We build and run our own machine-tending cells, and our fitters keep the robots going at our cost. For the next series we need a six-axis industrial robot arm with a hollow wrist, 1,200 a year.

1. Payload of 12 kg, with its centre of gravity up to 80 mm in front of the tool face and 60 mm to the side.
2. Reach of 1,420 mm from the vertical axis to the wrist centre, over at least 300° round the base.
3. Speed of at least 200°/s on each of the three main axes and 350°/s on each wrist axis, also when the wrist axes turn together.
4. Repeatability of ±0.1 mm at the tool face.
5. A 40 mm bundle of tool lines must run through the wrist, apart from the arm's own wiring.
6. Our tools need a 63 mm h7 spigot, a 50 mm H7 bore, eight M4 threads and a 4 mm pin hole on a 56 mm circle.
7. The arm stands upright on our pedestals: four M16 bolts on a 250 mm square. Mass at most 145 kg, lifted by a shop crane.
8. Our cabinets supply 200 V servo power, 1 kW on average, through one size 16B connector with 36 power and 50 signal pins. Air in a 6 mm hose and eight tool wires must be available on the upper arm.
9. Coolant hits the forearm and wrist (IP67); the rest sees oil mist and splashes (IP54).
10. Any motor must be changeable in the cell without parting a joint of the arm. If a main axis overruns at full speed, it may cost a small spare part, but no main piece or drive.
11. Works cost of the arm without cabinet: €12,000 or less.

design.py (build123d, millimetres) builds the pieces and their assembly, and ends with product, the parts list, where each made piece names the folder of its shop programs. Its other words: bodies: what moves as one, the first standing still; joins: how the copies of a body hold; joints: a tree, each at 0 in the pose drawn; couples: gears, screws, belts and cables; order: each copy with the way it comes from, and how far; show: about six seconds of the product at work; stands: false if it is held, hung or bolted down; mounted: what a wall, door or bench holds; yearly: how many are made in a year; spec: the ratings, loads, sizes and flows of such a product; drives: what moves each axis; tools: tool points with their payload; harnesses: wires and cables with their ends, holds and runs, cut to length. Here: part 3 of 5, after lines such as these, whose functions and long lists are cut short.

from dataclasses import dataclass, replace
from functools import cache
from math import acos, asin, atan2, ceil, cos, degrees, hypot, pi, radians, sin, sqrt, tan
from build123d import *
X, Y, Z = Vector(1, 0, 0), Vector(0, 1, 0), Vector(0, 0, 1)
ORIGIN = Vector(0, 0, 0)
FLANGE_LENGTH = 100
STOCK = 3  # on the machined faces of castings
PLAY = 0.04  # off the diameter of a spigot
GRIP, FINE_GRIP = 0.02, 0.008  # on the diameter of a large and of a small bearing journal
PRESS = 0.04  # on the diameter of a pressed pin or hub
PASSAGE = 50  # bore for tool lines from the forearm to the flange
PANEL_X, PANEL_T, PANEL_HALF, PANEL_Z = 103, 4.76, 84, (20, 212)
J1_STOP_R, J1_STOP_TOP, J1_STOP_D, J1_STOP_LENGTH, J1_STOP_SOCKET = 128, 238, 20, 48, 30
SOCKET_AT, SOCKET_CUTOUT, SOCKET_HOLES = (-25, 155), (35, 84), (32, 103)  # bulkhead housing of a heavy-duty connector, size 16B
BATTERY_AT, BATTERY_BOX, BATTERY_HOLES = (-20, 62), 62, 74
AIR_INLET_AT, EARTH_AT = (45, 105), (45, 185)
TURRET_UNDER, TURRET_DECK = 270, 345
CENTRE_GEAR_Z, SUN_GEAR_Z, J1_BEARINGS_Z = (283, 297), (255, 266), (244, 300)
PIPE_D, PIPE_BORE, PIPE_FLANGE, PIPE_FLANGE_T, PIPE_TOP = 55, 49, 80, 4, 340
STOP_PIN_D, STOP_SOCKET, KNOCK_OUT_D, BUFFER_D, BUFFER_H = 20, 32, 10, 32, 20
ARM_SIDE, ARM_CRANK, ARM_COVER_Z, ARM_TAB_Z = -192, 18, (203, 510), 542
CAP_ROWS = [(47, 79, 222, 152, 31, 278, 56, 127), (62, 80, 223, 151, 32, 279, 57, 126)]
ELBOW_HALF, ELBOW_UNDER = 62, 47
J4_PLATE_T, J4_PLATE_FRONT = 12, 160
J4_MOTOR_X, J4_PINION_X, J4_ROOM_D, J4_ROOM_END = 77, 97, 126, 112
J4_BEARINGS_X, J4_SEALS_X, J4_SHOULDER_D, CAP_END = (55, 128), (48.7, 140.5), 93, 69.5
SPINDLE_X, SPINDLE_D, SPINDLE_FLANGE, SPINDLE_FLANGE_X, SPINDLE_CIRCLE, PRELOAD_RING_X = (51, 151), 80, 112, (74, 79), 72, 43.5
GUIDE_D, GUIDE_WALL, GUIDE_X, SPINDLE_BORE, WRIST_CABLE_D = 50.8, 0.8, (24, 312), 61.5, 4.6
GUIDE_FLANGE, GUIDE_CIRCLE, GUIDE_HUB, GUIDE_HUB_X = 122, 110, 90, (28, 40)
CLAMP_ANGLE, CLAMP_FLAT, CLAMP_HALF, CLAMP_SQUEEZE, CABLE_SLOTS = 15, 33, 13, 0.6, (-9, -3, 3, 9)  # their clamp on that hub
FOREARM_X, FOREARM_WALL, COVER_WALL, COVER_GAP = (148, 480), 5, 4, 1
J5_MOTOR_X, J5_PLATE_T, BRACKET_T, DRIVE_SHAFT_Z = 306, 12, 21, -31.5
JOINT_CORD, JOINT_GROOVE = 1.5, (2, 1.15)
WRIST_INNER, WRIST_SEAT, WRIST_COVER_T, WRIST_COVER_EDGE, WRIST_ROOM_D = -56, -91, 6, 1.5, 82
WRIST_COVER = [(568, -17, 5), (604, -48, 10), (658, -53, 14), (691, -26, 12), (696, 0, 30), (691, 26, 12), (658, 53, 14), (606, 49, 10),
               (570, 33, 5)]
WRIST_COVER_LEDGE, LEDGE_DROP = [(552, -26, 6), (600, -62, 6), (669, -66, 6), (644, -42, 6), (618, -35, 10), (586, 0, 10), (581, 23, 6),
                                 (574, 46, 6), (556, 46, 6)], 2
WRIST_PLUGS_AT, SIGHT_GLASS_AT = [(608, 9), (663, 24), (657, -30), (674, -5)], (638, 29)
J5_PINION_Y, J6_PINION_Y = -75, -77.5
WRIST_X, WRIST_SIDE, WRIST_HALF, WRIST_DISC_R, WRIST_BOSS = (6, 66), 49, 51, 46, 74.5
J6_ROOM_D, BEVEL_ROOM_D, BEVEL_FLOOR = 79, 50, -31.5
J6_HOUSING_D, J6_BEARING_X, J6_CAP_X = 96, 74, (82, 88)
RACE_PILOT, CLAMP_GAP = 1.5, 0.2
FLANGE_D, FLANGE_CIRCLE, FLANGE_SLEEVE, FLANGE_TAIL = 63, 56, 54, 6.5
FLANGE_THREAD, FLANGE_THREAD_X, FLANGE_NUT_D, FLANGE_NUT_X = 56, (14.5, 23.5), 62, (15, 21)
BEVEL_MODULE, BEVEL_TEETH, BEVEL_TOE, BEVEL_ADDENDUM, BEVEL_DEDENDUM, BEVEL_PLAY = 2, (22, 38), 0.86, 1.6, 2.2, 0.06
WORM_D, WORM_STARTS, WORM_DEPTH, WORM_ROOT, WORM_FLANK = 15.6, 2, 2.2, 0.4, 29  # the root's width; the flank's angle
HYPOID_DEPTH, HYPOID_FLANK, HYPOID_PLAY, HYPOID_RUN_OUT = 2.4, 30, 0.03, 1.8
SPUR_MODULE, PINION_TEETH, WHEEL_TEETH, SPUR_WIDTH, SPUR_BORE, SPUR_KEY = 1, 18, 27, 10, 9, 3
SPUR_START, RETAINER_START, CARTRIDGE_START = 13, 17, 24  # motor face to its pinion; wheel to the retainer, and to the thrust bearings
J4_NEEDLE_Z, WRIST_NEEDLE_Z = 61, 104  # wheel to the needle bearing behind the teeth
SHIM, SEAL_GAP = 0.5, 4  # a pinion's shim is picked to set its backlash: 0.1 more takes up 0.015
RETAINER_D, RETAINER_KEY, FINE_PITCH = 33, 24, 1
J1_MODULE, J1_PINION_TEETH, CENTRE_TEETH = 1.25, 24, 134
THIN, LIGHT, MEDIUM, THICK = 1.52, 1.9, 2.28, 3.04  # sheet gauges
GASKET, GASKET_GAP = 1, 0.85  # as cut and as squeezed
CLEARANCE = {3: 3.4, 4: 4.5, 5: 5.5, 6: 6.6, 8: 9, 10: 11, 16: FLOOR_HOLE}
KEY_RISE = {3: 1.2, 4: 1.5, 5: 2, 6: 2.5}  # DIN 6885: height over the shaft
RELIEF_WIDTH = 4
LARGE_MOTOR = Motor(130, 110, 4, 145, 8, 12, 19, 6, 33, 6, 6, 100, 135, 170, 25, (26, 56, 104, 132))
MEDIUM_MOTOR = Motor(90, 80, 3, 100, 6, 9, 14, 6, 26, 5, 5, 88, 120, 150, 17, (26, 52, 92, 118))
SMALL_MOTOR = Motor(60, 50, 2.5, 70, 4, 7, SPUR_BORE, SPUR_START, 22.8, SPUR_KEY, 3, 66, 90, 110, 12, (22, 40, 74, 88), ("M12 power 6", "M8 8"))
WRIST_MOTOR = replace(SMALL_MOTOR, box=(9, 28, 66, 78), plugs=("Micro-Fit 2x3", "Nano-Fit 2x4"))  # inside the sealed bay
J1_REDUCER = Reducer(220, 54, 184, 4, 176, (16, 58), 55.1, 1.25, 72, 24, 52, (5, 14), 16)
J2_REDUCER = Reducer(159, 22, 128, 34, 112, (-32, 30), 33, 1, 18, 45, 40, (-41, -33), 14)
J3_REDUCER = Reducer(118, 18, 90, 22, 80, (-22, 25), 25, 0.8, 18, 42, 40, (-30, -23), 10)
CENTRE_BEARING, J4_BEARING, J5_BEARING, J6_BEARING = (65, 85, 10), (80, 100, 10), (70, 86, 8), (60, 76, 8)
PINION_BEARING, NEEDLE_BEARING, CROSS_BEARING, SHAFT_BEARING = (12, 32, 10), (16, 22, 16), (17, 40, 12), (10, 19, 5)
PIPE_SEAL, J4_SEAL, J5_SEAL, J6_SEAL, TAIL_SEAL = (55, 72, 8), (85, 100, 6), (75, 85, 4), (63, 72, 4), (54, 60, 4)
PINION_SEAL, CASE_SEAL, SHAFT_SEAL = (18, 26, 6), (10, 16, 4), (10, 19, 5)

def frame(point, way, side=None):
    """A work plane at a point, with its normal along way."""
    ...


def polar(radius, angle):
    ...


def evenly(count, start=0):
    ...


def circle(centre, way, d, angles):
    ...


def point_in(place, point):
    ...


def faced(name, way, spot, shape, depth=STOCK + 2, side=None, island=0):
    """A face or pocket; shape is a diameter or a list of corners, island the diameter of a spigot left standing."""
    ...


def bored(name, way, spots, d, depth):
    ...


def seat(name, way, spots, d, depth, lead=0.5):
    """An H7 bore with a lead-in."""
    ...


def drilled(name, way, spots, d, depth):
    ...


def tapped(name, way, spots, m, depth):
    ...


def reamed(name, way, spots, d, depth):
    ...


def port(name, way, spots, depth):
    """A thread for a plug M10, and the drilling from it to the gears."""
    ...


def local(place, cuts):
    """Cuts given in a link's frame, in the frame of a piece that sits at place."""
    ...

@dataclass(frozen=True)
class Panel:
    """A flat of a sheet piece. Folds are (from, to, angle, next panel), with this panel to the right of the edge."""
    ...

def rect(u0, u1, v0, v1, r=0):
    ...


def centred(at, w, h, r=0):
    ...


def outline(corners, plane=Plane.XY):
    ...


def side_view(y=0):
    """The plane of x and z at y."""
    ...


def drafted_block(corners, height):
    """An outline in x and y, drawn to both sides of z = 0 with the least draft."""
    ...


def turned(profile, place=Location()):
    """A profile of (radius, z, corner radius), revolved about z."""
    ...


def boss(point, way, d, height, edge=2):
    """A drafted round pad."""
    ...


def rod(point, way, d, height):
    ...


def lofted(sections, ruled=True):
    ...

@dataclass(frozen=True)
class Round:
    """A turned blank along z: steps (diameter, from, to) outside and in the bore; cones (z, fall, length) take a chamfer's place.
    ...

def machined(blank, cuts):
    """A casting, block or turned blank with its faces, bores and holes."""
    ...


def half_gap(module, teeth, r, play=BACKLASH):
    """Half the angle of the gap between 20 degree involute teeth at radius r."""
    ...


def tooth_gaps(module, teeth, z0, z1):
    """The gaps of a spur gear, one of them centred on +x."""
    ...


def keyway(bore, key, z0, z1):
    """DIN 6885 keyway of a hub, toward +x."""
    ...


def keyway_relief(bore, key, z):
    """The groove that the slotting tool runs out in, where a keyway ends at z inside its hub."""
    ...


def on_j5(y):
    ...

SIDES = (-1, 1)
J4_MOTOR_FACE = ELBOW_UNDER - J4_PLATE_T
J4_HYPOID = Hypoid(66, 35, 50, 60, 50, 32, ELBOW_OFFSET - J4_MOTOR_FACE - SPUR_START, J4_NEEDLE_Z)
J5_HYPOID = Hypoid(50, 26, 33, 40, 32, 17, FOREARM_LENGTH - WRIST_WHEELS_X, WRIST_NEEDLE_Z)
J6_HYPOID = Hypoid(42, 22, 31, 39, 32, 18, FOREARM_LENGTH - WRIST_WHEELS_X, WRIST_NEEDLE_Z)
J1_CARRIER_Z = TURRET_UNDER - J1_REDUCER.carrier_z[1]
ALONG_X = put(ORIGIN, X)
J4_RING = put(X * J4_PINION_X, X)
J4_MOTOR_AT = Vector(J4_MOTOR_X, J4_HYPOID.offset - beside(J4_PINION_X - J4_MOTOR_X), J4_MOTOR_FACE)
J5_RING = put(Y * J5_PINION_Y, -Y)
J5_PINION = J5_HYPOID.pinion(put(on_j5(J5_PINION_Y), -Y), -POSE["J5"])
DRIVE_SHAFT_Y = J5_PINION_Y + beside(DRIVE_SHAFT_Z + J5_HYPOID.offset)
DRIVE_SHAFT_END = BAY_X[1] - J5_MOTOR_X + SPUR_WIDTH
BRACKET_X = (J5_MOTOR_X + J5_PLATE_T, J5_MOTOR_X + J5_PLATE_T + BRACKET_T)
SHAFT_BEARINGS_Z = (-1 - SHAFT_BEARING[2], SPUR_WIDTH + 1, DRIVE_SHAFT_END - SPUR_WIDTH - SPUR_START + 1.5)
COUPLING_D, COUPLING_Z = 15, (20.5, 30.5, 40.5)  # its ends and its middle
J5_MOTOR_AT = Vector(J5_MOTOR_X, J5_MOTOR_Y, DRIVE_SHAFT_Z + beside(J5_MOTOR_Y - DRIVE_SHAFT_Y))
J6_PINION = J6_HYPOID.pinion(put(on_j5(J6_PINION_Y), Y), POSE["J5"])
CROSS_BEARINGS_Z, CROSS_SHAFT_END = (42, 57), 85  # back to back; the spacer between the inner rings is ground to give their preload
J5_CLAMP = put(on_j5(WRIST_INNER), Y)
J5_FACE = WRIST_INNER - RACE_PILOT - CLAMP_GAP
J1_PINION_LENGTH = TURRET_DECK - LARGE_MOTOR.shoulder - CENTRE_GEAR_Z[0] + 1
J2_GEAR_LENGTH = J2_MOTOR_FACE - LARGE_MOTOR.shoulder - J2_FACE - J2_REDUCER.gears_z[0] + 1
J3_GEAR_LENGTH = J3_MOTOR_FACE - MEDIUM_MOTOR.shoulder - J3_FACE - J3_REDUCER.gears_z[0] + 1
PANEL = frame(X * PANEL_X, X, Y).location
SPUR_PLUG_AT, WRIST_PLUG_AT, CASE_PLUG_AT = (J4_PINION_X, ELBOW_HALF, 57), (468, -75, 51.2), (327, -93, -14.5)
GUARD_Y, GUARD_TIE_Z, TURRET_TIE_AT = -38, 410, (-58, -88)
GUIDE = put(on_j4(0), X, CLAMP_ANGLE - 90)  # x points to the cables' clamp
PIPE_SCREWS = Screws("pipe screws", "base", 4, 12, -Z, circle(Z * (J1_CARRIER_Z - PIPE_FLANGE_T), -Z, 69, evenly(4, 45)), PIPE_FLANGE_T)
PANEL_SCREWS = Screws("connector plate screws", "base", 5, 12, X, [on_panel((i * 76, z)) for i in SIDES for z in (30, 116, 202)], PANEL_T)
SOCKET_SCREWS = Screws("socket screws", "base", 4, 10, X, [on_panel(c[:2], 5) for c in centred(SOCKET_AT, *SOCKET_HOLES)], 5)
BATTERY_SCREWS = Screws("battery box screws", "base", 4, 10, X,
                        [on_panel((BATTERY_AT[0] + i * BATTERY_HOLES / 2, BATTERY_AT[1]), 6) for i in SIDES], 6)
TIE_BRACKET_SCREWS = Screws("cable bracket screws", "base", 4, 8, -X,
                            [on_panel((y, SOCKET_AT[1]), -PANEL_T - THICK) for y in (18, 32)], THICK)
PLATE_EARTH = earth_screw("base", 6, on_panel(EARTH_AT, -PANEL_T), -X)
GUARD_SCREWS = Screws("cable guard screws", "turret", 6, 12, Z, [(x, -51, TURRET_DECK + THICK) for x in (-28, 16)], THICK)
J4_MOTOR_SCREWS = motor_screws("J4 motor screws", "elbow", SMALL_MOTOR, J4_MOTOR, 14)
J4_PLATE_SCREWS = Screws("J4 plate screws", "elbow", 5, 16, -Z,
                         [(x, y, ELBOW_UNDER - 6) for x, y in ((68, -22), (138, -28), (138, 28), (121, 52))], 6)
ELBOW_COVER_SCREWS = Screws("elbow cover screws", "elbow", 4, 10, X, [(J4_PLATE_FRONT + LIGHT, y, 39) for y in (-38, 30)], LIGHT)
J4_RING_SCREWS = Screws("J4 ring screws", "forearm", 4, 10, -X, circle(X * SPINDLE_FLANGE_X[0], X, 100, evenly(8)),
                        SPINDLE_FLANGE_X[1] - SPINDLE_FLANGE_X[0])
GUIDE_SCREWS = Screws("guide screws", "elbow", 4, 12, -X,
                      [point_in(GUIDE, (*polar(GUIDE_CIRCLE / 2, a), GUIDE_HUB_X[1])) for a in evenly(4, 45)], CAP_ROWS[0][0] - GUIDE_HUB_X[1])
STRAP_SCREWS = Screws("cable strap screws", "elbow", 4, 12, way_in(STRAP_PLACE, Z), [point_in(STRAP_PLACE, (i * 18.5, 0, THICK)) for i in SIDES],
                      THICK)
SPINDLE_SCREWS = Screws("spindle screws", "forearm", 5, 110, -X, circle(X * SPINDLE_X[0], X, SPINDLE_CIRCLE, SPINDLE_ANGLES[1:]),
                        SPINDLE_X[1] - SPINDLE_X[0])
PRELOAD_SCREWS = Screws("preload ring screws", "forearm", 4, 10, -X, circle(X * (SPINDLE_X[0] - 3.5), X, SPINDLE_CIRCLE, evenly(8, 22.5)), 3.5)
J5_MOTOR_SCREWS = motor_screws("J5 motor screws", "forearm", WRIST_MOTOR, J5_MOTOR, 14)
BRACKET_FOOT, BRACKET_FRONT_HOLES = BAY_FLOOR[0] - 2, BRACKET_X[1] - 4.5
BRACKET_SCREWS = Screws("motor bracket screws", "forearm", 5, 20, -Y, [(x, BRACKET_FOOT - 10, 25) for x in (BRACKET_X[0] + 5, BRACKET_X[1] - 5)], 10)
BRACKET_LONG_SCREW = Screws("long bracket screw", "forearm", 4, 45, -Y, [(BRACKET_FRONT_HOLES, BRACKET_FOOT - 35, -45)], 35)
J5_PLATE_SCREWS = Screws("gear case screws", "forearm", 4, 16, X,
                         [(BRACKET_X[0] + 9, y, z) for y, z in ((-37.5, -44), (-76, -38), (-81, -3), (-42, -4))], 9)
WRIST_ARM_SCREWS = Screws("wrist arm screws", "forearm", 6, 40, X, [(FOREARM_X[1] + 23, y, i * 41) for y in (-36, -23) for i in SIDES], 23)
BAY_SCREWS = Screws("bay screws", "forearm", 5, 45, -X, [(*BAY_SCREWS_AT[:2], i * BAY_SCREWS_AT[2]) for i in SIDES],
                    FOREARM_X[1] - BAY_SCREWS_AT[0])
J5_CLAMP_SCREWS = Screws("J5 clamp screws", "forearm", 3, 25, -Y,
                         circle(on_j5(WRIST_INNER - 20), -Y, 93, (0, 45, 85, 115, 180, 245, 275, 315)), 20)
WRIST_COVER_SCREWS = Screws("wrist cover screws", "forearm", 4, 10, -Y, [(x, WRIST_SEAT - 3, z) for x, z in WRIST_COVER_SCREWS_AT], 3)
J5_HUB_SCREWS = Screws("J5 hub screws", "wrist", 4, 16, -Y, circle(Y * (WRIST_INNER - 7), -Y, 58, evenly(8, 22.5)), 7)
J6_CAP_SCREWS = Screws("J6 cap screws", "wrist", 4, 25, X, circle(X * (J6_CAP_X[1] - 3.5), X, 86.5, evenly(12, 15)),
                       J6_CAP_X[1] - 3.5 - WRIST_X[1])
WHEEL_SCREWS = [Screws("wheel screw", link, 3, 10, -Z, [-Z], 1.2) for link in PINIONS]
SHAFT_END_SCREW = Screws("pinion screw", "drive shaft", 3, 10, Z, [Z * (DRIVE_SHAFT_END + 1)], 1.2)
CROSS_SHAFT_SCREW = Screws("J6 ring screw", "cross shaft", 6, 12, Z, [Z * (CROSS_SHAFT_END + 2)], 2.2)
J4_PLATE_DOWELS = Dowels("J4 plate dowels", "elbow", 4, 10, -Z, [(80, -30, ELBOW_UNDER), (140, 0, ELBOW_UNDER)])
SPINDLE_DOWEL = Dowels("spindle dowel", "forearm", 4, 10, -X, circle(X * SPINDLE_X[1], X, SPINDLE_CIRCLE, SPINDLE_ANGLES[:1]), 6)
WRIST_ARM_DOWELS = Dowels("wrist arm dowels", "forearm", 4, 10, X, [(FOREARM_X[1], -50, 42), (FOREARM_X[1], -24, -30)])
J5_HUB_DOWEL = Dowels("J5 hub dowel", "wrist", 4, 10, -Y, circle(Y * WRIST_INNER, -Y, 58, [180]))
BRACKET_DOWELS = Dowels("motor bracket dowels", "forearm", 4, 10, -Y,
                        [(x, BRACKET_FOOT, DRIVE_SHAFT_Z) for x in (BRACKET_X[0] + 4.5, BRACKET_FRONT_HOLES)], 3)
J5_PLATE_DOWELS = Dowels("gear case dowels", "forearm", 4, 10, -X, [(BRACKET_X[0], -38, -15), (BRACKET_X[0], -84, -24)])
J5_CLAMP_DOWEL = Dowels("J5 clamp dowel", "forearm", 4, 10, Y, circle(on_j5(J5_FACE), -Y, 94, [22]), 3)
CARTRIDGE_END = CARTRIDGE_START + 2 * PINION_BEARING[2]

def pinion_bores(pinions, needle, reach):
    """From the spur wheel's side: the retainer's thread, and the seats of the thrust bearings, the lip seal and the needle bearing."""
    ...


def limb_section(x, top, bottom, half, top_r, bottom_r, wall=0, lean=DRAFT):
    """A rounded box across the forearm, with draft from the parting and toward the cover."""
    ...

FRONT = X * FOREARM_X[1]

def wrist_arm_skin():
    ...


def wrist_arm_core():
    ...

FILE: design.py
WRIST_ARM_CUTS = [
    faced("forearm face", -X, FRONT, rect(-130, 20, -85, 85, 26), side=Y),
    *pinion_bores([J5_PINION, J6_PINION], WRIST_NEEDLE_Z, 32), *WRIST_ARM_DOWELS.hole_and_slot(),
    drilled("wrist arm screws", -X, WRIST_ARM_SCREWS.at(-WRIST_ARM_SCREWS.grip), CLEARANCE[6], WRIST_ARM_SCREWS.grip + 1), BAY_SCREWS.threads(),
    faced("J5 face", Y, on_j5(J5_FACE), 176, 7),
    seat("J5 bearing", Y, [on_j5(J5_FACE)], J5_BEARING[1], J5_BEARING[2] - RACE_PILOT - CLAMP_GAP), J5_CLAMP_DOWEL.holes(1),
    *[faced("screw seats", Y, (FOREARM_X[1] + WRIST_ARM_SCREWS.grip, -43, i * 50), rect(0, 40, -22, 22, 6), 34) for i in SIDES],
    faced("cover seat", -Y, Y * (WRIST_SEAT + GASKET_GAP),
          [(565, -18, 9), (625, -70, 9), (712, -70, 9), (712, 70, 9), (646, 70, 9), (567, 35, 9)], 10),
    bored("hypoid gear room", -Y, [on_j5(WRIST_SEAT)], WRIST_ROOM_D, 28),
    *J5_CLAMP_SCREWS.holes(sunk=15), WRIST_COVER_SCREWS.threads(),
]


def make_wrist_arm():
    return machined(wrist_arm_skin() - wrist_arm_core(), WRIST_ARM_CUTS)


WRIST_OUTER = WRIST_SEAT - WRIST_COVER_T
WRIST_PLUGS = [Vector(x, WRIST_OUTER, z) for x, z in WRIST_PLUGS_AT]
SIGHT_GLASS = Vector(SIGHT_GLASS_AT[0], WRIST_OUTER, SIGHT_GLASS_AT[1])
WRIST_COVER_CUTS = [
    faced("ledge", -Y, Y * (WRIST_OUTER + LEDGE_DROP), WRIST_COVER_LEDGE, LEDGE_DROP), *WRIST_COVER_SCREWS.holes(sunk=3),
    bored("oil port seats", -Y, WRIST_PLUGS[:3], 15, 0.8), tapped("oil ports", -Y, WRIST_PLUGS, 8, 9),
    bored("sight glass seat", -Y, [SIGHT_GLASS], 21, 1), tapped("sight glass", -Y, [SIGHT_GLASS], 12, 10),
    faced("room for the ring screw", Y, on_j5(WRIST_SEAT - 3), 14, 3),
]


def make_wrist_cover():
    with BuildPart() as cover:
        extrude(outline(WRIST_COVER, side_view(WRIST_SEAT)), WRIST_COVER_T, dir=-Y)
        chamfer(cover.faces().sort_by(Axis.Y)[0].edges(), WRIST_COVER_EDGE)
    return machined(cover.part, WRIST_COVER_CUTS)


@cache
def wrist_housing_skin():
    rear, front, side, face, inner = WRIST_X[0] - STOCK, WRIST_X[1] + STOCK, -WRIST_SIDE - STOCK, WRIST_INNER - STOCK, -PASSAGE / 2 - 2
    with BuildPart() as skin:
        loft([limb_section(x, side, WRIST_SIDE + 1, WRIST_HALF, 4, 44, lean=0) for x in (rear - 1, front + 1)])
        add(boss(Y * (side + 1.5), Y, 2 * WRIST_DISC_R, inner - side - 1, 6))
        add(boss(Y * -WRIST_SIDE, -Y, 2 * WRIST_DISC_R - 1, -face - WRIST_SIDE + 0.5, 5))
        add(drafted_block([(front, face), (front, 60), (rear, 60), (rear, inner), (-60, inner), (-60, face)], 60), mode=Mode.INTERSECT)
    return skin.part


def wrist_housing_core():
    room = J6_ROOM_D / 2 - STOCK
    return turned([(0, -20), (21, -20), (21, 17), (room, 17, 3), (room, 95), (0, 95)], ALONG_X) + rod(Y * (BEVEL_FLOOR - STOCK), -Y,
                                                                                                      BEVEL_ROOM_D - 2 * STOCK, 60)

WRIST_HOUSING_CUTS = [
    faced("rear face", -X, X * WRIST_X[0], rect(-70, 70, -25.5, 70, 11), STOCK + 0.5),
    faced("J5 face", -Y, Y * WRIST_INNER, 100), faced("side face and seal track", -Y, Y * -WRIST_SIDE, 176, 11, island=WRIST_BOSS),
    seat("hub pilot and bevel room", -Y, [Y * WRIST_INNER], BEVEL_ROOM_D, BEVEL_FLOOR - WRIST_INNER),
    J5_HUB_SCREWS.threads(), J5_HUB_DOWEL.holes(1),
    faced("J6 face", X, X * WRIST_X[1], 160),
    seat("J6 gear room", X, [X * WRIST_X[1]], J6_ROOM_D, WRIST_X[1] - 14),
    seat("tail seal", X, [X * 14], TAIL_SEAL[1], TAIL_SEAL[2] + 0.5),
    bored("passage", X, [X * 10], FLANGE_SLEEVE + 2, 7),
    J6_CAP_SCREWS.threads(),
    tapped("equipment holes", -Y, [(x, -WRIST_SIDE, i * 45) for x in (36, 56) for i in SIDES], 4, 7),
]


def make_wrist_housing():
    return machined(wrist_housing_skin(), WRIST_HOUSING_CUTS)


# ---------------------------------------------------------------- milled motor mounts
J4_PLATE_OUTLINE = [(48, -45, 6), (J4_PLATE_FRONT, -45, 3), (J4_PLATE_FRONT, 42, 3), (130, 59, 6), (46.5, 59, 3)]
J4_PLATE_CUTS = [
    seat("J4 motor spigot", -Z, [J4_MOTOR_AT], SMALL_MOTOR.spigot, SMALL_MOTOR.spigot_h + 0.5),
    bored("pinion passage", -Z, [J4_MOTOR_AT], 23, J4_PLATE_T + 0.5),
    J4_MOTOR_SCREWS.threads(), *J4_PLATE_SCREWS.holes(sunk=6),
    bored("wheel screw room", Z, [(J4_PINION_X, J4_HYPOID.offset, ELBOW_UNDER)], 18, 5), *J4_PLATE_DOWELS.hole_and_slot(),
    ELBOW_COVER_SCREWS.threads(),
]


def make_j4_motor_plate():
    with BuildPart() as plate:
        extrude(outline(J4_PLATE_OUTLINE, Plane.XY.offset(J4_MOTOR_FACE)), J4_PLATE_T, dir=Z)
    return machined(plate.part, J4_PLATE_CUTS)


# Bracket and plate close round the first gear pair of J5 and hold its grease; outlines in y and z
BRACKET_OUTLINE = [(CASE_PLUG_AT[1], -37, 6), (-68, -49, 6), (BRACKET_FOOT, -49, 2), (BRACKET_FOOT, 30, 2), (BRACKET_FOOT - 10, 30, 1),
                   (BRACKET_FOOT - 10, 4, 8.5), (CASE_PLUG_AT[1], 4, 6)]
J5_PLATE_OUTLINE = [(CASE_PLUG_AT[1], -41, 6), BRACKET_OUTLINE[1], (BRACKET_FOOT - 1, -49, 2), (BRACKET_FOOT - 1, 19, 2),
                    (CASE_PLUG_AT[1], 19, 6)]


def on_drive_shaft(x):
    return Vector(x, DRIVE_SHAFT_Y, DRIVE_SHAFT_Z)


WHEEL_ROOM_END = BRACKET_X[0] + SPUR_WIDTH + 2
SLOT_HALF = (BRACKET_DOWELS.d + PLAY) / 2  # the bracket slides along its dowels into the coupling
BRACKET_CUTS = [
    bored("wheel room", -X, [on_drive_shaft(BRACKET_X[0])], 30, WHEEL_ROOM_END - BRACKET_X[0]),
    bored("pinion room", -X, [J5_MOTOR_AT + X * J5_PLATE_T], 22, 15.5),
    seat("wheel shaft bearing", -X, [on_drive_shaft(WHEEL_ROOM_END)], *SHAFT_BEARING[1:]),
    seat("wheel shaft seal", -X, [on_drive_shaft(BRACKET_X[1] - CASE_SEAL[2])], CASE_SEAL[1], CASE_SEAL[2] + 0.5, lead=0),
    J5_PLATE_DOWELS.holes(1), *J5_PLATE_SCREWS.holes(sunk=BRACKET_T - J5_PLATE_SCREWS.grip),
    faced("long screw's seat", X, BRACKET_LONG_SCREW.at(0)[0] - X * 4, rect(-27, 0, -9, 7.5, 3.3), 8.5, Y),
    *(drilled(s.name, Y, s.at(-s.grip), CLEARANCE[s.m], s.grip + 0.5) for s in (BRACKET_SCREWS, BRACKET_LONG_SCREW)),
    faced("dowel slot", Y, Vector(BRACKET_DOWELS.spots[0]) - Y * 3.5, rect(-SLOT_HALF, BRACKET_T, -SLOT_HALF, SLOT_HALF, SLOT_HALF - 0.01), 3.5),
    *port("grease port", -Y, [CASE_PLUG_AT], 21),
]
J5_PLATE_CUTS = [
    seat("J5 motor spigot", -X, [J5_MOTOR_AT], WRIST_MOTOR.spigot, WRIST_MOTOR.spigot_h + 0.5),
    bored("pinion passage", -X, [J5_MOTOR_AT], 22, J5_PLATE_T + 0.5),
    J5_MOTOR_SCREWS.threads(), J5_PLATE_SCREWS.threads(), *J5_PLATE_DOWELS.hole_and_slot(),
    seat("wheel shaft bearing", X, [on_drive_shaft(BRACKET_X[0])], SHAFT_BEARING[1], SHAFT_BEARING[2] + 0.2),
    bored("relief for its inner ring", X, [on_drive_shaft(BRACKET_X[0] - SHAFT_BEARING[2])], 15, 0.5),
]


def make_j5_motor_bracket():
    with BuildPart() as bracket:
        extrude(outline(BRACKET_OUTLINE, Plane.YZ.offset(BRACKET_X[0])), BRACKET_T, dir=X)
    return machined(bracket.part, BRACKET_CUTS)


def make_j5_motor_plate():
    with BuildPart() as plate:
        extrude(outline(J5_PLATE_OUTLINE, Plane.YZ.offset(J5_MOTOR_X)), J5_PLATE_T, dir=X)
    return machined(plate.part, J5_PLATE_CUTS)


# ---------------------------------------------------------------- gears and shafts
def tip_d(module, teeth):
    return module * (teeth + 2)


@dataclass(frozen=True)
class Gear:
    """A turned blank with hobbed rims (module, teeth, from, to) and a keyway (bore, key, from, to)."""
    body: Round
    rims: list
    key: tuple = None


def hobbed(gear):
    with BuildPart() as piece:
        add(gear.body.blank())
        for rim in gear.rims:
            add(tooth_gaps(*rim), mode=Mode.SUBTRACT)
        if gear.key:
            add(keyway(*gear.key), mode=Mode.SUBTRACT)
    return piece.part


def centre_gear():
    journal, collar, width = CENTRE_BEARING[0] + GRIP, CENTRE_BEARING[0] + 5, CENTRE_BEARING[2]
    sun0, sun1, rim0, rim1, top = (z - J1_BEARINGS_Z[0] for z in (*SUN_GEAR_Z, *CENTRE_GEAR_Z, J1_BEARINGS_Z[1]))
    rims = [(J1_REDUCER.module, J1_REDUCER.sun, sun0, sun1), (J1_MODULE, CENTRE_TEETH, rim0, rim1)]
    steps = [(journal, 0, width), (collar, width, sun0), (tip_d(*rims[0][:2]), sun0, sun1), (collar, sun1, rim0),
             (tip_d(*rims[1][:2]), rim0, rim1), (collar, rim1, top), (journal, top, top + width)]
    return Gear(Round(steps, [(PIPE_D + 2, 0, top + width)]), rims)


def input_gear(motor, sleeve, stem, length, module, teeth, width, bore):
    """A gear on a sleeve (diameter, length) that is keyed to the motor shaft."""
    socket = motor.shaft_end - motor.shoulder
    steps = [(sleeve[0], 0, sleeve[1]), *([(stem, sleeve[1], length - width)] if stem else []),
             (tip_d(module, teeth), length - width, length)]
    ends = [socket + 4, *(end for _, end in bore)]
    bores = [(motor.shaft, 0, ends[0]), *((d, start, end) for (d, end), start in zip(bore, ends))]
    return Gear(Round(steps, bores, grooves=[keyway_relief(motor.shaft, motor.key, socket)]), [(module, teeth, length - width, length)],
                (motor.shaft, motor.key, 0, socket))


def spur_gear(teeth):
    return Gear(Round([(tip_d(SPUR_MODULE, teeth), 0, SPUR_WIDTH)], [(SPUR_BORE, 0, SPUR_WIDTH)], 0.2),
                [(SPUR_MODULE, teeth, 0, SPUR_WIDTH)], (SPUR_BORE, SPUR_KEY, 0, SPUR_WIDTH))


J1_CENTRE_GEAR = centre_gear()
J1_PINION = input_gear(LARGE_MOTOR, (30, 32), 24, J1_PINION_LENGTH, J1_MODULE, J1_PINION_TEETH, 16,
                       [(6.6, J1_PINION_LENGTH - 7), (12, J1_PINION_LENGTH)])
J2_INPUT_GEAR = input_gear(LARGE_MOTOR, (31, 48), 15, J2_GEAR_LENGTH, J2_REDUCER.module, J2_REDUCER.sun, 10,
                           [(9, 44), (6.6, J2_GEAR_LENGTH)])
J3_INPUT_GEAR = input_gear(MEDIUM_MOTOR, (23, 70), 12, J3_GEAR_LENGTH, J3_REDUCER.module, J3_REDUCER.sun, 9,
                           [(9, 64), (5.5, J3_GEAR_LENGTH)])
SPUR_PINION, SPUR_WHEEL = spur_gear(PINION_TEETH), spur_gear(WHEEL_TEETH)


def make_j1_centre_gear():
    return hobbed(J1_CENTRE_GEAR)


def make_j1_pinion():
    return hobbed(J1_PINION)


def make_j2_input_gear():
    return hobbed(J2_INPUT_GEAR)


def make_j3_input_gear():
    return hobbed(J3_INPUT_GEAR)


def make_spur_pinion():
    return hobbed(SPUR_PINION)


def make_spur_wheel():
    return hobbed(SPUR_WHEEL)


SPUR_KEY_LENGTH, BEVEL_KEY, BEVEL_KEY_LENGTH, BEVEL_KEY_X = 8, 4, 20, 55
GEAR_SEAT = SPUR_BORE - 0.02


def keyseat(d, key, length, z):
    depth = key - KEY_RISE[key]
    return faced("keyseat", X, (d / 2 - depth, 0, z), centred((0, 0), length, key, key / 2 - 0.01), depth + 0.5)


PINION_THREAD_Z = (SPUR_WIDTH, CARTRIDGE_START + 1.5)


def hypoid_pinion_blank(gears):
    """The teeth are smaller than the needle journal, and that than the seal's track, so they pass both without touching."""
    shoulder, track_end, journal_end = CARTRIDGE_END + SHIM, gears.needle - 1, gears.needle + NEEDLE_BEARING[2] + 0.5
    cone, track = gears.heel - gears.toe, gears.needle - J4_NEEDLE_Z + shoulder
    body = [(19.05, shoulder, track)] if track > shoulder else []
    return Round([(GEAR_SEAT, 0.2, SPUR_WIDTH), (PINION_BEARING[0], *PINION_THREAD_Z), (PINION_BEARING[0] + FINE_GRIP, PINION_THREAD_Z[1], shoulder),
                  *body, (PINION_SEAL[0], track, track_end), (NEEDLE_BEARING[0], track_end, journal_end), (WORM_D, journal_end, gears.length)],
                 edge=0.3, cones=[(track_end, 0.9, 2.5), (gears.length, gears.taper * cone, cone)])


PINION_CUTS = [keyseat(SPUR_BORE, SPUR_KEY, SPUR_KEY_LENGTH, SPUR_WIDTH / 2), WHEEL_SCREWS[0].threads()]


def hypoid_pinion(gears):
    """Two right-hand starts on a cone; behind the heel they run out into the shank."""
    def section(turns):
        z = gears.wheel - gears.heel + turns * gears.lead
        root, high = gears.root(z), WORM_DEPTH + 0.5
        half = WORM_ROOT / 2 + high * tan(radians(WORM_FLANK))
        return outline([(root, z - WORM_ROOT / 2), (root + high, z - half), (root + high, z + half), (root, z + WORM_ROOT / 2)],
                       Plane(Rot(0, 0, 360 * turns) * Plane.XZ.location))

    with BuildPart() as pinion:
        add(hypoid_pinion_blank(gears).blank().rotate(Axis.Z, 37))
        for k in range(-ceil(WORM_DEPTH / gears.taper / gears.lead), ceil((gears.heel - gears.toe + 2) / gears.lead)):
            turn = lofted([section(k + n / 24) for n in range(25)], ruled=False)
            for start in evenly(WORM_STARTS):
                add(turn.rotate(Axis.Z, start), mode=Mode.SUBTRACT, clean=False)
    return machined(pinion.part, PINION_CUTS)


def make_j4_hypoid_pinion():
    return hypoid_pinion(J4_HYPOID)


def make_j5_hypoid_pinion():
    return hypoid_pinion(J5_HYPOID)


def make_j6_hypoid_pinion():
    return hypoid_pinion(J6_HYPOID)


def hypoid_ring(gears, blank, cuts):
    gap = lofted([Face(Wire.make_polygon(gears.gap(r))) for r in gears.stations(7)], ruled=False)
    with BuildPart() as gear:
        add(machined(blank.blank(), cuts))
        with PolarLocations(0, gears.teeth):
            add(gap, mode=Mode.SUBTRACT, clean=False)
    return gear.part


RING_PILOT = 90
J4_RING_BACK = SPINDLE_FLANGE_X[1] - J4_PINION_X
J4_RING_BLANK = Round([(2 * J4_HYPOID.outer, J4_RING_BACK, J4_HYPOID.crown[0])],
                      [(RING_PILOT, J4_RING_BACK, J4_HYPOID.relief), (2 * J4_HYPOID.inner, J4_HYPOID.relief, J4_HYPOID.crown[0])], 0.3,
                      [J4_HYPOID.crown])
J4_RING_CUTS = local(J4_RING, [J4_RING_SCREWS.threads()])


# The J5 hub stays clear of the housing, so that its screws clamp the bearing's inner ring and the shim that sets the teeth's height
J5_HUB_GAP = 0.4
J5_HUB_SHOULDER = J5_PINION_Y - WRIST_INNER + J5_BEARING[2] + SHIM


def j5_hub_blank():
    inner, outer = (z + J5_PINION_Y for z in CROSS_BEARINGS_Z)
    face, (_, race, wide), top = J5_PINION_Y - WRIST_INNER + J5_HUB_GAP, CROSS_BEARING, J5_HYPOID.crown[0]
    return Round([(BEVEL_ROOM_D - PLAY, inner, face), (J5_BEARING[0] + GRIP, face, J5_HUB_SHOULDER), (2 * J5_HYPOID.outer, J5_HUB_SHOULDER, top)],
                 [(race, inner, inner + wide), (race - 5, inner + wide, outer), (race, outer, J5_HYPOID.relief),
                  (2 * J5_HYPOID.inner, J5_HYPOID.relief, top)], 0.3, [J5_HYPOID.crown])


J5_HUB_BLANK = j5_hub_blank()
J5_HUB_CUTS = local(J5_RING, [*J5_HUB_SCREWS.holes(sunk=5), J5_HUB_DOWEL.holes(-1)])
# The J6 ring slides onto the keyed cross shaft by hand, against the shim that sets its height; its screw clamps hub, shims, inner rings
# and spacer solid, and two threads take a puller
CROSS_SEAT, CROSS_SEAT_PLAY, CROSS_KEY, CROSS_KEY_LENGTH, CROSS_COLLAR = 16, 0.01, 5, 14, 22
CROSS_SEAT_Z = CROSS_BEARINGS_Z[1] + CROSS_BEARING[2]
CROSS_KEY_Z = (CROSS_SEAT_Z + CROSS_SHAFT_END) / 2 - 0.2
J6_RING_BACK, J6_RING_HUB, J6_RING_SEAT = (y - J6_PINION_Y for y in (WRIST_SEAT + 1.5, -CROSS_SEAT_Z - SHIM, -CROSS_SHAFT_END))
J6_RING_BLANK = Round([(2 * J6_HYPOID.outer, J6_RING_BACK, J6_HYPOID.crown[0]), (30, J6_HYPOID.crown[0], J6_RING_HUB - 1),
                       (CROSS_COLLAR + 2, J6_RING_HUB - 1, J6_RING_HUB)],
                      [(23, J6_RING_BACK, J6_RING_SEAT), (CROSS_SEAT, J6_RING_SEAT, J6_RING_HUB)], 0.3, [J6_HYPOID.crown])
J6_RING_CUTS = [faced("relief inside the teeth", Z, Z * J6_HYPOID.relief, 2 * J6_HYPOID.inner, HYPOID_DEPTH + 0.8, island=32),
                tapped("puller holes", Z, circle(Z * J6_HYPOID.relief, Z, 46, evenly(2, 90)), 5, J6_HYPOID.relief - J6_RING_BACK + 2)]
J6_RING_KEYWAY = (CROSS_SEAT, CROSS_KEY, J6_RING_SEAT, J6_RING_HUB)


def make_j4_hypoid_ring():
    return hypoid_ring(J4_HYPOID, J4_RING_BLANK, J4_RING_CUTS)


def make_j5_hypoid_hub():
    return hypoid_ring(J5_HYPOID, J5_HUB_BLANK, J5_HUB_CUTS)


def make_j6_hypoid_ring():
    with BuildPart() as gear:
        add(hypoid_ring(J6_HYPOID, J6_RING_BLANK, J6_RING_CUTS))
        add(keyway(*J6_RING_KEYWAY), mode=Mode.SUBTRACT)
    return gear.part


@dataclass(frozen=True)
class Bevel:
    """A straight bevel gear along z, with the apex of its cones at the origin and a tooth gap toward +x; lapped with its mate."""
    teeth: int
    mate: int

    def heel(self):
        """The plane of the back cone at a gap, with x up the teeth from the pitch point."""
        pitch = Vector(self.teeth, 0, self.mate) * BEVEL_MODULE / 2
        return Plane(origin=pitch, x_dir=Y.cross(pitch), z_dir=pitch)

    def gap(self):
        """Points up one flank of the gap at the heel, from the middle of its root; the other flank is their mirror image."""
        teeth = self.teeth * hypot(self.teeth, self.mate) / self.mate
        pitch = BEVEL_MODULE * teeth / 2
        low, tip = max(pitch - BEVEL_ADDENDUM, pitch * cos(radians(20))), pitch + BEVEL_ADDENDUM + 0.2
        flank = [polar(r, half_gap(BEVEL_MODULE, teeth, r, BEVEL_PLAY / 2)) for r in (low + (tip - low) * (k / 8) ** 1.3 for k in range(9))]
        return [self.heel().from_local_coords((u - pitch, v)) for u, v in [(pitch - BEVEL_DEDENDUM, 0), *flank]]

    def tips(self):
        """Outside diameter, and the cone of the tips: z of the toe, its fall and its length."""
        tip = self.heel().from_local_coords((BEVEL_ADDENDUM, 0))
        return round(2 * tip.X, 1), tuple(round(size, 1) for size in (BEVEL_TOE * tip.Z, (1 - BEVEL_TOE) * tip.X, (1 - BEVEL_TOE) * tip.Z))


def bevel_teeth(bevel, blank):
    root, *flank = bevel.gap()
    other = [Vector(p.X, -p.Y, p.Z) for p in flank]
    with BuildLine() as gap:
        Spline(*flank)
        Spline(*other)
        ThreePointArc(flank[0], root, other[0])
        Polyline(flank[-1], bevel.heel().from_local_coords((2 * BEVEL_ADDENDUM, 0)), other[-1])
    cutter = lofted([scale(Face(gap.wire()), share, about=ORIGIN) for share in (BEVEL_TOE - 0.1, 1.1)])
    with BuildPart() as gear:
        add(blank.blank().rotate(Axis.Z, 180 / bevel.teeth))
        with PolarLocations(0, bevel.teeth):
            add(cutter, mode=Mode.SUBTRACT, clean=False)
    return gear.part


BEVEL_PINION, BEVEL_GEAR = Bevel(*BEVEL_TEETH), Bevel(*BEVEL_TEETH[::-1])
BEVEL_HUB_X = 26
BEVEL_KEYWAY = (J6_BEARING[0], BEVEL_KEY, BEVEL_HUB_X + RELIEF_WIDTH / 2, J6_BEARING_X - SHIM)


def bevel_pinion_blank():
    (d, tips), shoulder = BEVEL_PINION.tips(), CROSS_BEARINGS_Z[0] - SHIM
    back = tips[0] + tips[2] + 2.4
    return Round([(d, tips[0], back), (CROSS_COLLAR, back, shoulder), (CROSS_BEARING[0] + FINE_GRIP, shoulder, CROSS_SEAT_Z - 0.4),
                  (CROSS_SEAT - CROSS_SEAT_PLAY, CROSS_SEAT_Z - 0.4, CROSS_SHAFT_END - 0.2)], edge=0.3,
                 cones=[tips, (back, 3.8, 2.2), (CROSS_SEAT_Z - 0.4, 0.15, 0.15)])


def bevel_gear_blank():
    (d, tips), end = BEVEL_GEAR.tips(), J6_BEARING_X - SHIM
    return Round([(d, tips[0], BEVEL_HUB_X + 1), (68, BEVEL_HUB_X + 1, end - 1), (65, end - 1, end)],
                 [(FLANGE_NUT_D + 1, tips[0], FLANGE_NUT_X[1]), (FLANGE_THREAD + 0.5, FLANGE_NUT_X[1], BEVEL_HUB_X),
                  (J6_BEARING[0], BEVEL_HUB_X, end)], 0.3, [tips], [keyway_relief(*BEVEL_KEYWAY[:3])])


BEVEL_PINION_BLANK, BEVEL_GEAR_BLANK = bevel_pinion_blank(), bevel_gear_blank()
BEVEL_PINION_CUTS = [keyseat(CROSS_SEAT, CROSS_KEY, CROSS_KEY_LENGTH, CROSS_KEY_Z), CROSS_SHAFT_SCREW.threads()]


def make_bevel_pinion():
    return machined(bevel_teeth(BEVEL_PINION, BEVEL_PINION_BLANK), BEVEL_PINION_CUTS)


def make_bevel_gear():
    with BuildPart() as gear:
        add(bevel_teeth(BEVEL_GEAR, BEVEL_GEAR_BLANK))
        add(keyway(*BEVEL_KEYWAY), mode=Mode.SUBTRACT)
    return gear.part


SHAFT_JOURNAL, SHAFT_COLLAR = SHAFT_BEARING[0] + 0.01, 12  # the journals are m5
WHEEL_SHAFT = Gear(Round([(SHAFT_JOURNAL, SHAFT_BEARINGS_Z[0], -1), (SHAFT_COLLAR, -1, 0), *SPUR_WHEEL.body.outside,
                          (SHAFT_COLLAR, SPUR_WIDTH, SHAFT_BEARINGS_Z[1]), (SHAFT_JOURNAL, SHAFT_BEARINGS_Z[1], COUPLING_Z[0] - 0.2),
                          (GEAR_SEAT, COUPLING_Z[0] - 0.2, COUPLING_Z[1] - 0.2)], edge=0.2), SPUR_WHEEL.rims)
SHAFT_BODY = (COUPLING_Z[2], SHAFT_BEARINGS_Z[2])
DRIVE_SHAFT_BLANK = Round([(SPUR_BORE + GRIP, COUPLING_Z[1] + 0.2, SHAFT_BODY[0]), (12.7, *SHAFT_BODY),
                           (SHAFT_JOURNAL, SHAFT_BODY[1], DRIVE_SHAFT_END - SPUR_WIDTH),
                           (GEAR_SEAT, DRIVE_SHAFT_END - SPUR_WIDTH, DRIVE_SHAFT_END - 0.2)],
                          edge=0.15, cones=[(z, 0.4, 0.4) for z in SHAFT_BODY])
SHAFT_KEYS_Z = [z - SPUR_WIDTH / 2 for z in (*COUPLING_Z[1:], DRIVE_SHAFT_END)]
SHAFT_KEYSEATS = [keyseat(SPUR_BORE, SPUR_KEY, SPUR_KEY_LENGTH, z) for z in SHAFT_KEYS_Z]
DRIVE_SHAFT_CUTS = [*SHAFT_KEYSEATS[1:], SHAFT_END_SCREW.threads()]
COUPLING = Gear(Round([(COUPLING_D, *COUPLING_Z[::2])], [(SPUR_BORE, *COUPLING_Z[::2])]), [], (SPUR_BORE, SPUR_KEY, *COUPLING_Z[::2]))


def make_j5_wheel_shaft():
    return machined(hobbed(WHEEL_SHAFT), SHAFT_KEYSEATS[:1])


def make_j5_drive_shaft():
    return machined(DRIVE_SHAFT_BLANK.blank(), DRIVE_SHAFT_CUTS)


def make_j5_coupling():
    return hobbed(COUPLING)


# ---------------------------------------------------------------- turned pieces
PIPE = Pos(0, 0, J1_CARRIER_Z)
PIPE_BLANK = Round([(PIPE_FLANGE, -PIPE_FLANGE_T, 0), (PIPE_D, 0, PIPE_TOP - J1_CARRIER_Z)],
                   [(PIPE_BORE, -PIPE_FLANGE_T, PIPE_TOP - J1_CARRIER_Z)], 1)
PIPE_CUTS = local(PIPE, PIPE_SCREWS.holes())
J1_STOP_BLANK = Round([(J1_STOP_D + PRESS, -J1_STOP_SOCKET, J1_STOP_LENGTH)], edge=1)
STOP_PIN_BLANK = Round([(STOP_PIN_D + PRESS, -STOP_SOCKET, BUFFER_H)], edge=1)
SPINDLE_BLANK = Round([(SPINDLE_D + GRIP, SPINDLE_X[0], SPINDLE_FLANGE_X[0]), (SPINDLE_FLANGE, *SPINDLE_FLANGE_X),
                       (RING_PILOT - PLAY, SPINDLE_FLANGE_X[1], SPINDLE_FLANGE_X[1] + 7),
                       (SPINDLE_D + 3, SPINDLE_FLANGE_X[1] + 7, J4_BEARINGS_X[1] - 3),
                       (SPINDLE_D + GRIP, J4_BEARINGS_X[1] - 3, FOREARM_X[0] - 1), (SPINDLE_D - PLAY, FOREARM_X[0] - 1, SPINDLE_X[1])],
                      [(SPINDLE_BORE, *SPINDLE_X)], 0.5)
# The holes for the spindle screws are drilled from both ends
SPINDLE_CUTS = local(ALONG_X, [*SPINDLE_SCREWS.holes(end=SPINDLE_SCREWS.grip / 2), *J4_RING_SCREWS.holes(),
                               drilled("spindle screws", X, SPINDLE_SCREWS.at(-SPINDLE_SCREWS.grip), CLEARANCE[5], SPINDLE_SCREWS.grip / 2),
                               SPINDLE_DOWEL.holes(-1), PRELOAD_SCREWS.threads()])
# An O-ring in the preload ring's skirt keeps the oil from passing under the rear lip seal's track
SPINDLE_RING_X = SPINDLE_X[0] + 2.2
PRELOAD_RING_BLANK = Round([(J4_SEAL[0], PRELOAD_RING_X, J4_BEARINGS_X[0])],
                           [(SPINDLE_BORE, PRELOAD_RING_X, SPINDLE_X[0]), (SPINDLE_D + GRIP + PLAY, SPINDLE_X[0], J4_BEARINGS_X[0])], 0.3,
                           [(PRELOAD_RING_X, 1, 3)],
                           [(SPINDLE_D + 2 * JOINT_GROOVE[1], *(SPINDLE_RING_X + i * JOINT_GROOVE[0] / 2 for i in SIDES))])
PRELOAD_RING_CUTS = local(ALONG_X, [*PRELOAD_SCREWS.holes(sunk=SPINDLE_X[0] - PRELOAD_RING_X - PRELOAD_SCREWS.grip),
                                    drilled("room for the spindle screws", -X, SPINDLE_SCREWS.at(SPINDLE_X[0] - PRELOAD_RING_X), 8.8, 7.6)])
GUIDE_SPIGOT_END, GUIDE_WEB = CAP_ROWS[0][0] + 1.5, GUIDE_HUB_X[1] + 2.5
GUIDE_FLANGE_BLANK = Round([(GUIDE_HUB, *GUIDE_HUB_X), (GUIDE_FLANGE, GUIDE_HUB_X[1], CAP_ROWS[0][0]),
                            (J4_SEAL[1] - 2 * PLAY, CAP_ROWS[0][0], GUIDE_SPIGOT_END)],
                           [(GUIDE_D + 0.1, GUIDE_HUB_X[0], GUIDE_WEB), (J4_SEAL[0] + 2, GUIDE_WEB, GUIDE_SPIGOT_END)])
GUIDE_FLANGE_CUTS = [faced("flat for the strap", -Z, Z * GUIDE_HUB_X[1], rect(CLAMP_FLAT, 52, -40, 40, 6), GUIDE_HUB_X[1] - GUIDE_HUB_X[0]),
                     faced("seat of the clamp", -Z, Z * GUIDE_HUB_X[1], rect(15, CLAMP_FLAT + 6, -CLAMP_HALF, CLAMP_HALF, 5),
                           GUIDE_HUB_X[1] - GUIDE_HUB_X[0]),
                     faced("cable window", -Z, Z * (GUIDE_WEB + 0.3), rect(15, 31, 0.5 - CLAMP_HALF, CLAMP_HALF - 0.5, 3.3), 2.8),
                     *local(GUIDE, [*GUIDE_SCREWS.holes(), STRAP_SCREWS.threads()])]
SEAL_SLEEVE_X = (J4_BEARINGS_X[1] + J4_BEARING[2], FOREARM_X[0])
SEAL_SLEEVE_BLANK = Round([(J4_SEAL[0], *SEAL_SLEEVE_X)], [(SPINDLE_D, *SEAL_SLEEVE_X)], 0.3, [(FOREARM_X[0], 0.8, 2.5)])
RETAINER_BLANK = Round([(RETAINER_D, RETAINER_START, CARTRIDGE_START)], [(RETAINER_KEY - 1, RETAINER_START, CARTRIDGE_START)])
SPACER_Z = (CROSS_BEARINGS_Z[0] + CROSS_BEARING[2], CROSS_BEARINGS_Z[1])
SPACER_BLANK = Round([(CROSS_COLLAR, *SPACER_Z)], [(CROSS_BEARING[0] + 0.1, *SPACER_Z)], 0.2)
J5_CLAMP_BLANK = Round([(102, -RACE_PILOT, 6)], [(J5_BEARING[1] + PLAY, -RACE_PILOT, 0), (81, 0, 1.5), (J5_SEAL[1], 1.5, 6)])
J5_CLAMP_CUTS = local(J5_CLAMP, [tapped("J5 clamp screws", -Y, J5_CLAMP_SCREWS.at(RACE_PILOT - J5_CLAMP_SCREWS.grip), J5_CLAMP_SCREWS.m, 9),
                                 J5_CLAMP_DOWEL.holes(-1)])
J6_CAP_RIM = J6_CAP_X[0] - RACE_PILOT
J6_HOUSING_END = J6_CAP_RIM - CLAMP_GAP
J6_HOUSING_BLANK = Round([(J6_ROOM_D - PLAY, WRIST_X[1] - 4, WRIST_X[1]), (2 * WRIST_SIDE, WRIST_X[1], WRIST_X[1] + 4),
                          (J6_HOUSING_D - 2, WRIST_X[1] + 4, J6_HOUSING_END)],
                         [(71, WRIST_X[1] - 4, J6_BEARING_X), (J6_BEARING[1], J6_BEARING_X, J6_HOUSING_END)])
J6_HOUSING_CUTS = local(ALONG_X, J6_CAP_SCREWS.holes(start=4))
J6_CAP_BLANK = Round([(J6_HOUSING_D, J6_CAP_RIM, J6_CAP_X[1])],
                     [(J6_BEARING[1] + PLAY, J6_CAP_RIM, J6_CAP_X[0]), (J6_SEAL[1], J6_CAP_X[0], J6_CAP_X[1] - 1.5),
                      (FLANGE_D + 2, J6_CAP_X[1] - 1.5, J6_CAP_X[1])])
J6_CAP_CUTS = local(ALONG_X, J6_CAP_SCREWS.holes(sunk=3.5, end=4.5))

# The ring nut clamps bevel gear, shim and the bearing's inner ring against the flange's shoulder
TOOL_FLANGE_BLANK = Round([(FLANGE_SLEEVE, FLANGE_TAIL, FLANGE_THREAD_X[0]), (FLANGE_THREAD, FLANGE_THREAD_X[0], BEVEL_HUB_X + 0.5),
                           (J6_BEARING[0] + GRIP, BEVEL_HUB_X + 0.5, J6_CAP_X[0]), (FLANGE_D, J6_CAP_X[0], FLANGE_LENGTH)],
                          [(PASSAGE, FLANGE_TAIL, FLANGE_LENGTH)], 0.3, [(FLANGE_TAIL, 1.3, 3)])
FLANGE_NUT_BLANK = Round([(FLANGE_NUT_D, *FLANGE_NUT_X)], [(FLANGE_THREAD, *FLANGE_NUT_X)], 0.3)
FLANGE_NUT_CUTS = [faced("spanner slot", -Z, (*polar((FLANGE_NUT_D + FLANGE_THREAD) / 4, a), FLANGE_NUT_X[0] + 1.5), centred((0, 0), 10, 4, 1.99),
                         2, Vector(polar(1, a))) for a in evenly(4, 45)]
TOOL_FLANGE_CUTS = [tapped("tool screws", Z, circle(Z * FLANGE_LENGTH, Z, FLANGE_CIRCLE, evenly(8, 22.5)), 4, 8),
                    reamed("tool pin", Z, circle(Z * FLANGE_LENGTH, Z, FLANGE_CIRCLE, [0]), 4, 6),
                    keyseat(J6_BEARING[0], BEVEL_KEY, BEVEL_KEY_LENGTH, BEVEL_KEY_X)]


def make_cable_pipe():
    return machined(PIPE_BLANK.blank(), PIPE_CUTS)


def make_j1_stop():
    return J1_STOP_BLANK.blank()


def make_stop_pin():
    return STOP_PIN_BLANK.blank()


def make_stop_buffer():
    return turned(rect(STOP_PIN_D / 2 - 0.2, BUFFER_D / 2, 0, BUFFER_H - 1))


def make_j4_preload_ring():
    return machined(PRELOAD_RING_BLANK.blank(), PRELOAD_RING_CUTS)


def make_guide_flange():
    return machined(GUIDE_FLANGE_BLANK.blank(), GUIDE_FLANGE_CUTS)


def make_guide_pipe():
    return turned(rect(GUIDE_D / 2 - GUIDE_WALL, GUIDE_D / 2, *GUIDE_X))


def cable_slot(v):
    """Where a cable lies on the guide pipe, v to the side of the clamp's middle."""
    return sqrt(((GUIDE_D + WRIST_CABLE_D) / 2 + 0.1) ** 2 - v**2), v


def make_cable_clamp():
    """A rubber comb that the strap presses down on the cables and the pipe."""
    plane, length = Plane.XY.offset(GUIDE_HUB_X[0]), GUIDE_HUB_X[1] - GUIDE_HUB_X[0]
    with BuildPart() as comb:
        with BuildSketch(plane):
            add(outline(rect(15, CLAMP_FLAT + CLAMP_SQUEEZE, -CLAMP_HALF, CLAMP_HALF, 1)))
            Circle(GUIDE_D / 2, mode=Mode.SUBTRACT)
            for u, v in map(cable_slot, CABLE_SLOTS):
                with Locations((u - 5, v)):
                    SlotCenterToCenter(10, WRIST_CABLE_D, mode=Mode.SUBTRACT)
        extrude(amount=length, dir=Z)
    return comb.part


def make_j4_seal_sleeve():
    return SEAL_SLEEVE_BLANK.blank()


def make_bearing_retainer():
    with BuildPart() as ring:
        add(RETAINER_BLANK.blank())
        add(hexagon(RETAINER_KEY, RETAINER_START, CARTRIDGE_START), mode=Mode.SUBTRACT)
    return ring.part


def make_cross_shaft_spacer():
    return SPACER_BLANK.blank()


def make_flange_nut():
    return machined(FLANGE_NUT_BLANK.blank(), FLANGE_NUT_CUTS)


def make_j4_spindle():
    return machined(SPINDLE_BLANK.blank(), SPINDLE_CUTS)


def make_j5_clamp_ring():
    return machined(J5_CLAMP_BLANK.blank(), J5_CLAMP_CUTS)


def make_j6_bearing_housing():
    return machined(J6_HOUSING_BLANK.blank(), J6_HOUSING_CUTS)


def make_j6_seal_cap():
    return machined(J6_CAP_BLANK.blank(), J6_CAP_CUTS)


def make_tool_flange():
    return machined(TOOL_FLANGE_BLANK.blank(), TOOL_FLANGE_CUTS)


# ---------------------------------------------------------------- sheet pieces
def screw_holes(place, screws):
    return [(*tuple(point_in(place.inverse(), s))[:2], CLEARANCE[screws.m]) for s in screws.seats]


def tab(width, length, r=3):
    return [(0, 0), (width, 0), (width, length, r), (0, length, r)]


# Each end of a moving loop has two cable ties, which lie in notches or slots
TIE_NOTCH, TIE_PITCH = (2.5, 5.5), 10


def notches(u, inward, first, count=2):
    """The corners of notches for ties in an edge at u, the first of them at v = first; they run anticlockwise round the flat."""
    deep, wide = TIE_NOTCH
    return [(u + inward * by, first + k * TIE_PITCH + along * wide / 2, 0.8) for k in range(count)
            for by, along in ((0, -1), (deep, -1), (deep, 1), (0, 1))][::-inward]


def tie_tab(first):
    corners = tab(TIE_TAB, first + TIE_PITCH + 7.5)
    return [*corners[:2], *notches(TIE_TAB, -1, first), *corners[2:], *notches(0, 1, first)]


TIE_TAB, LOOP_TIE, FOOT_TIE, REAR_TIE_Z = 20, 6.5, 55, 121.5
BULKHEAD_HOLE = 12.4
CONNECTOR_PLATE = Panel(rect(-PANEL_HALF, PANEL_HALF, *PANEL_Z, 6), [*screw_holes(PANEL, PANEL_SCREWS), (*AIR_INLET_AT, BULKHEAD_HOLE)],
                        [centred(SOCKET_AT, *SOCKET_CUTOUT, 3), centred(BATTERY_AT, BATTERY_BOX, BATTERY_BOX, 6)])
CONNECTOR_PLATE_CUTS = local(PANEL, [screws.threads(PANEL_T + 2)
                                     for screws in (SOCKET_SCREWS, BATTERY_SCREWS, TIE_BRACKET_SCREWS, PLATE_EARTH)])

TIE_BRACKET_PLACE = frame((PANEL_X, 0, SOCKET_AT[1]), -X, -Y).location
TIE_BRACKET = Panel([(-40, -10, 3), (0, -10), (0, 10), (-40, 10, 3)], screw_holes(TIE_BRACKET_PLACE, TIE_BRACKET_SCREWS),
                    folds=[((0, 10), (0, -10), 90, Panel(tie_tab(FOOT_TIE)))])

GUARD_PLACE = frame(Y * (GUARD_Y + THICK), -Y).location
GUARD_HEEL, GUARD_FRONT = TURRET_DECK + 2 * THICK, 30
TAIL_TIE = GUARD_Y - THICK - TURRET_TIE_AT[1]
GUARD_MAST = Panel(tab(24, 50), windows=[centred((12 + i * TIE_PITCH / 2, j * 10 - GUARD_Y - 2 * THICK), TIE_NOTCH[1], 3.4, 1)
                                         for i in SIDES for j in SIDES])
GUARD_FOOT = Panel([(0, 0), (70, 0), (70, 4), (100, 20, 6), *notches(100, -1, TAIL_TIE), (100, 71, 4), (76, 71, 4), *notches(76, 1, TAIL_TIE),
                    (76, 34, 6), (64, 21, 6), (0, 21, 4)],
                   [(GUARD_FRONT - s.X, GUARD_Y - THICK - s.Y, CLEARANCE[6]) for s in GUARD_SCREWS.at(0)])
CABLE_GUARD = Panel([(-40, GUARD_HEEL), (GUARD_FRONT, GUARD_HEEL), (GUARD_FRONT, 364, 4), (6, 392), (6, 398), (14, 398), (14, 422),
                     (6, 422), (6, 500), (-58, 500), (-86, 426, 4), (-40, 426, 6)],
                    folds=[((GUARD_FRONT, GUARD_HEEL), (-40, GUARD_HEEL), 90, GUARD_FOOT), ((14, 422), (14, 398), -90, GUARD_MAST),
                           ((-58, 500), (6, 500), -90, Panel(tab(64, 57)))])

TIE_FLAT = Panel(tie_tab(LOOP_TIE))  # the cable loop of J3 is tied to one at each end
ARM_COVER_PLACE = frame(Y * ARM_SIDE, -Y).location


def tie_slot(u, v):
    """A slot with upturned ends."""
    half = [(17, 2, 4), (23.4, -3.2, 1.8), (20.9, -6.3, 1.8), (15.6, -2, 2)]
    return [*((u + a, v + b, r) for a, b, r in half[::-1]), *((u - a, v + b, r) for a, b, r in half)]
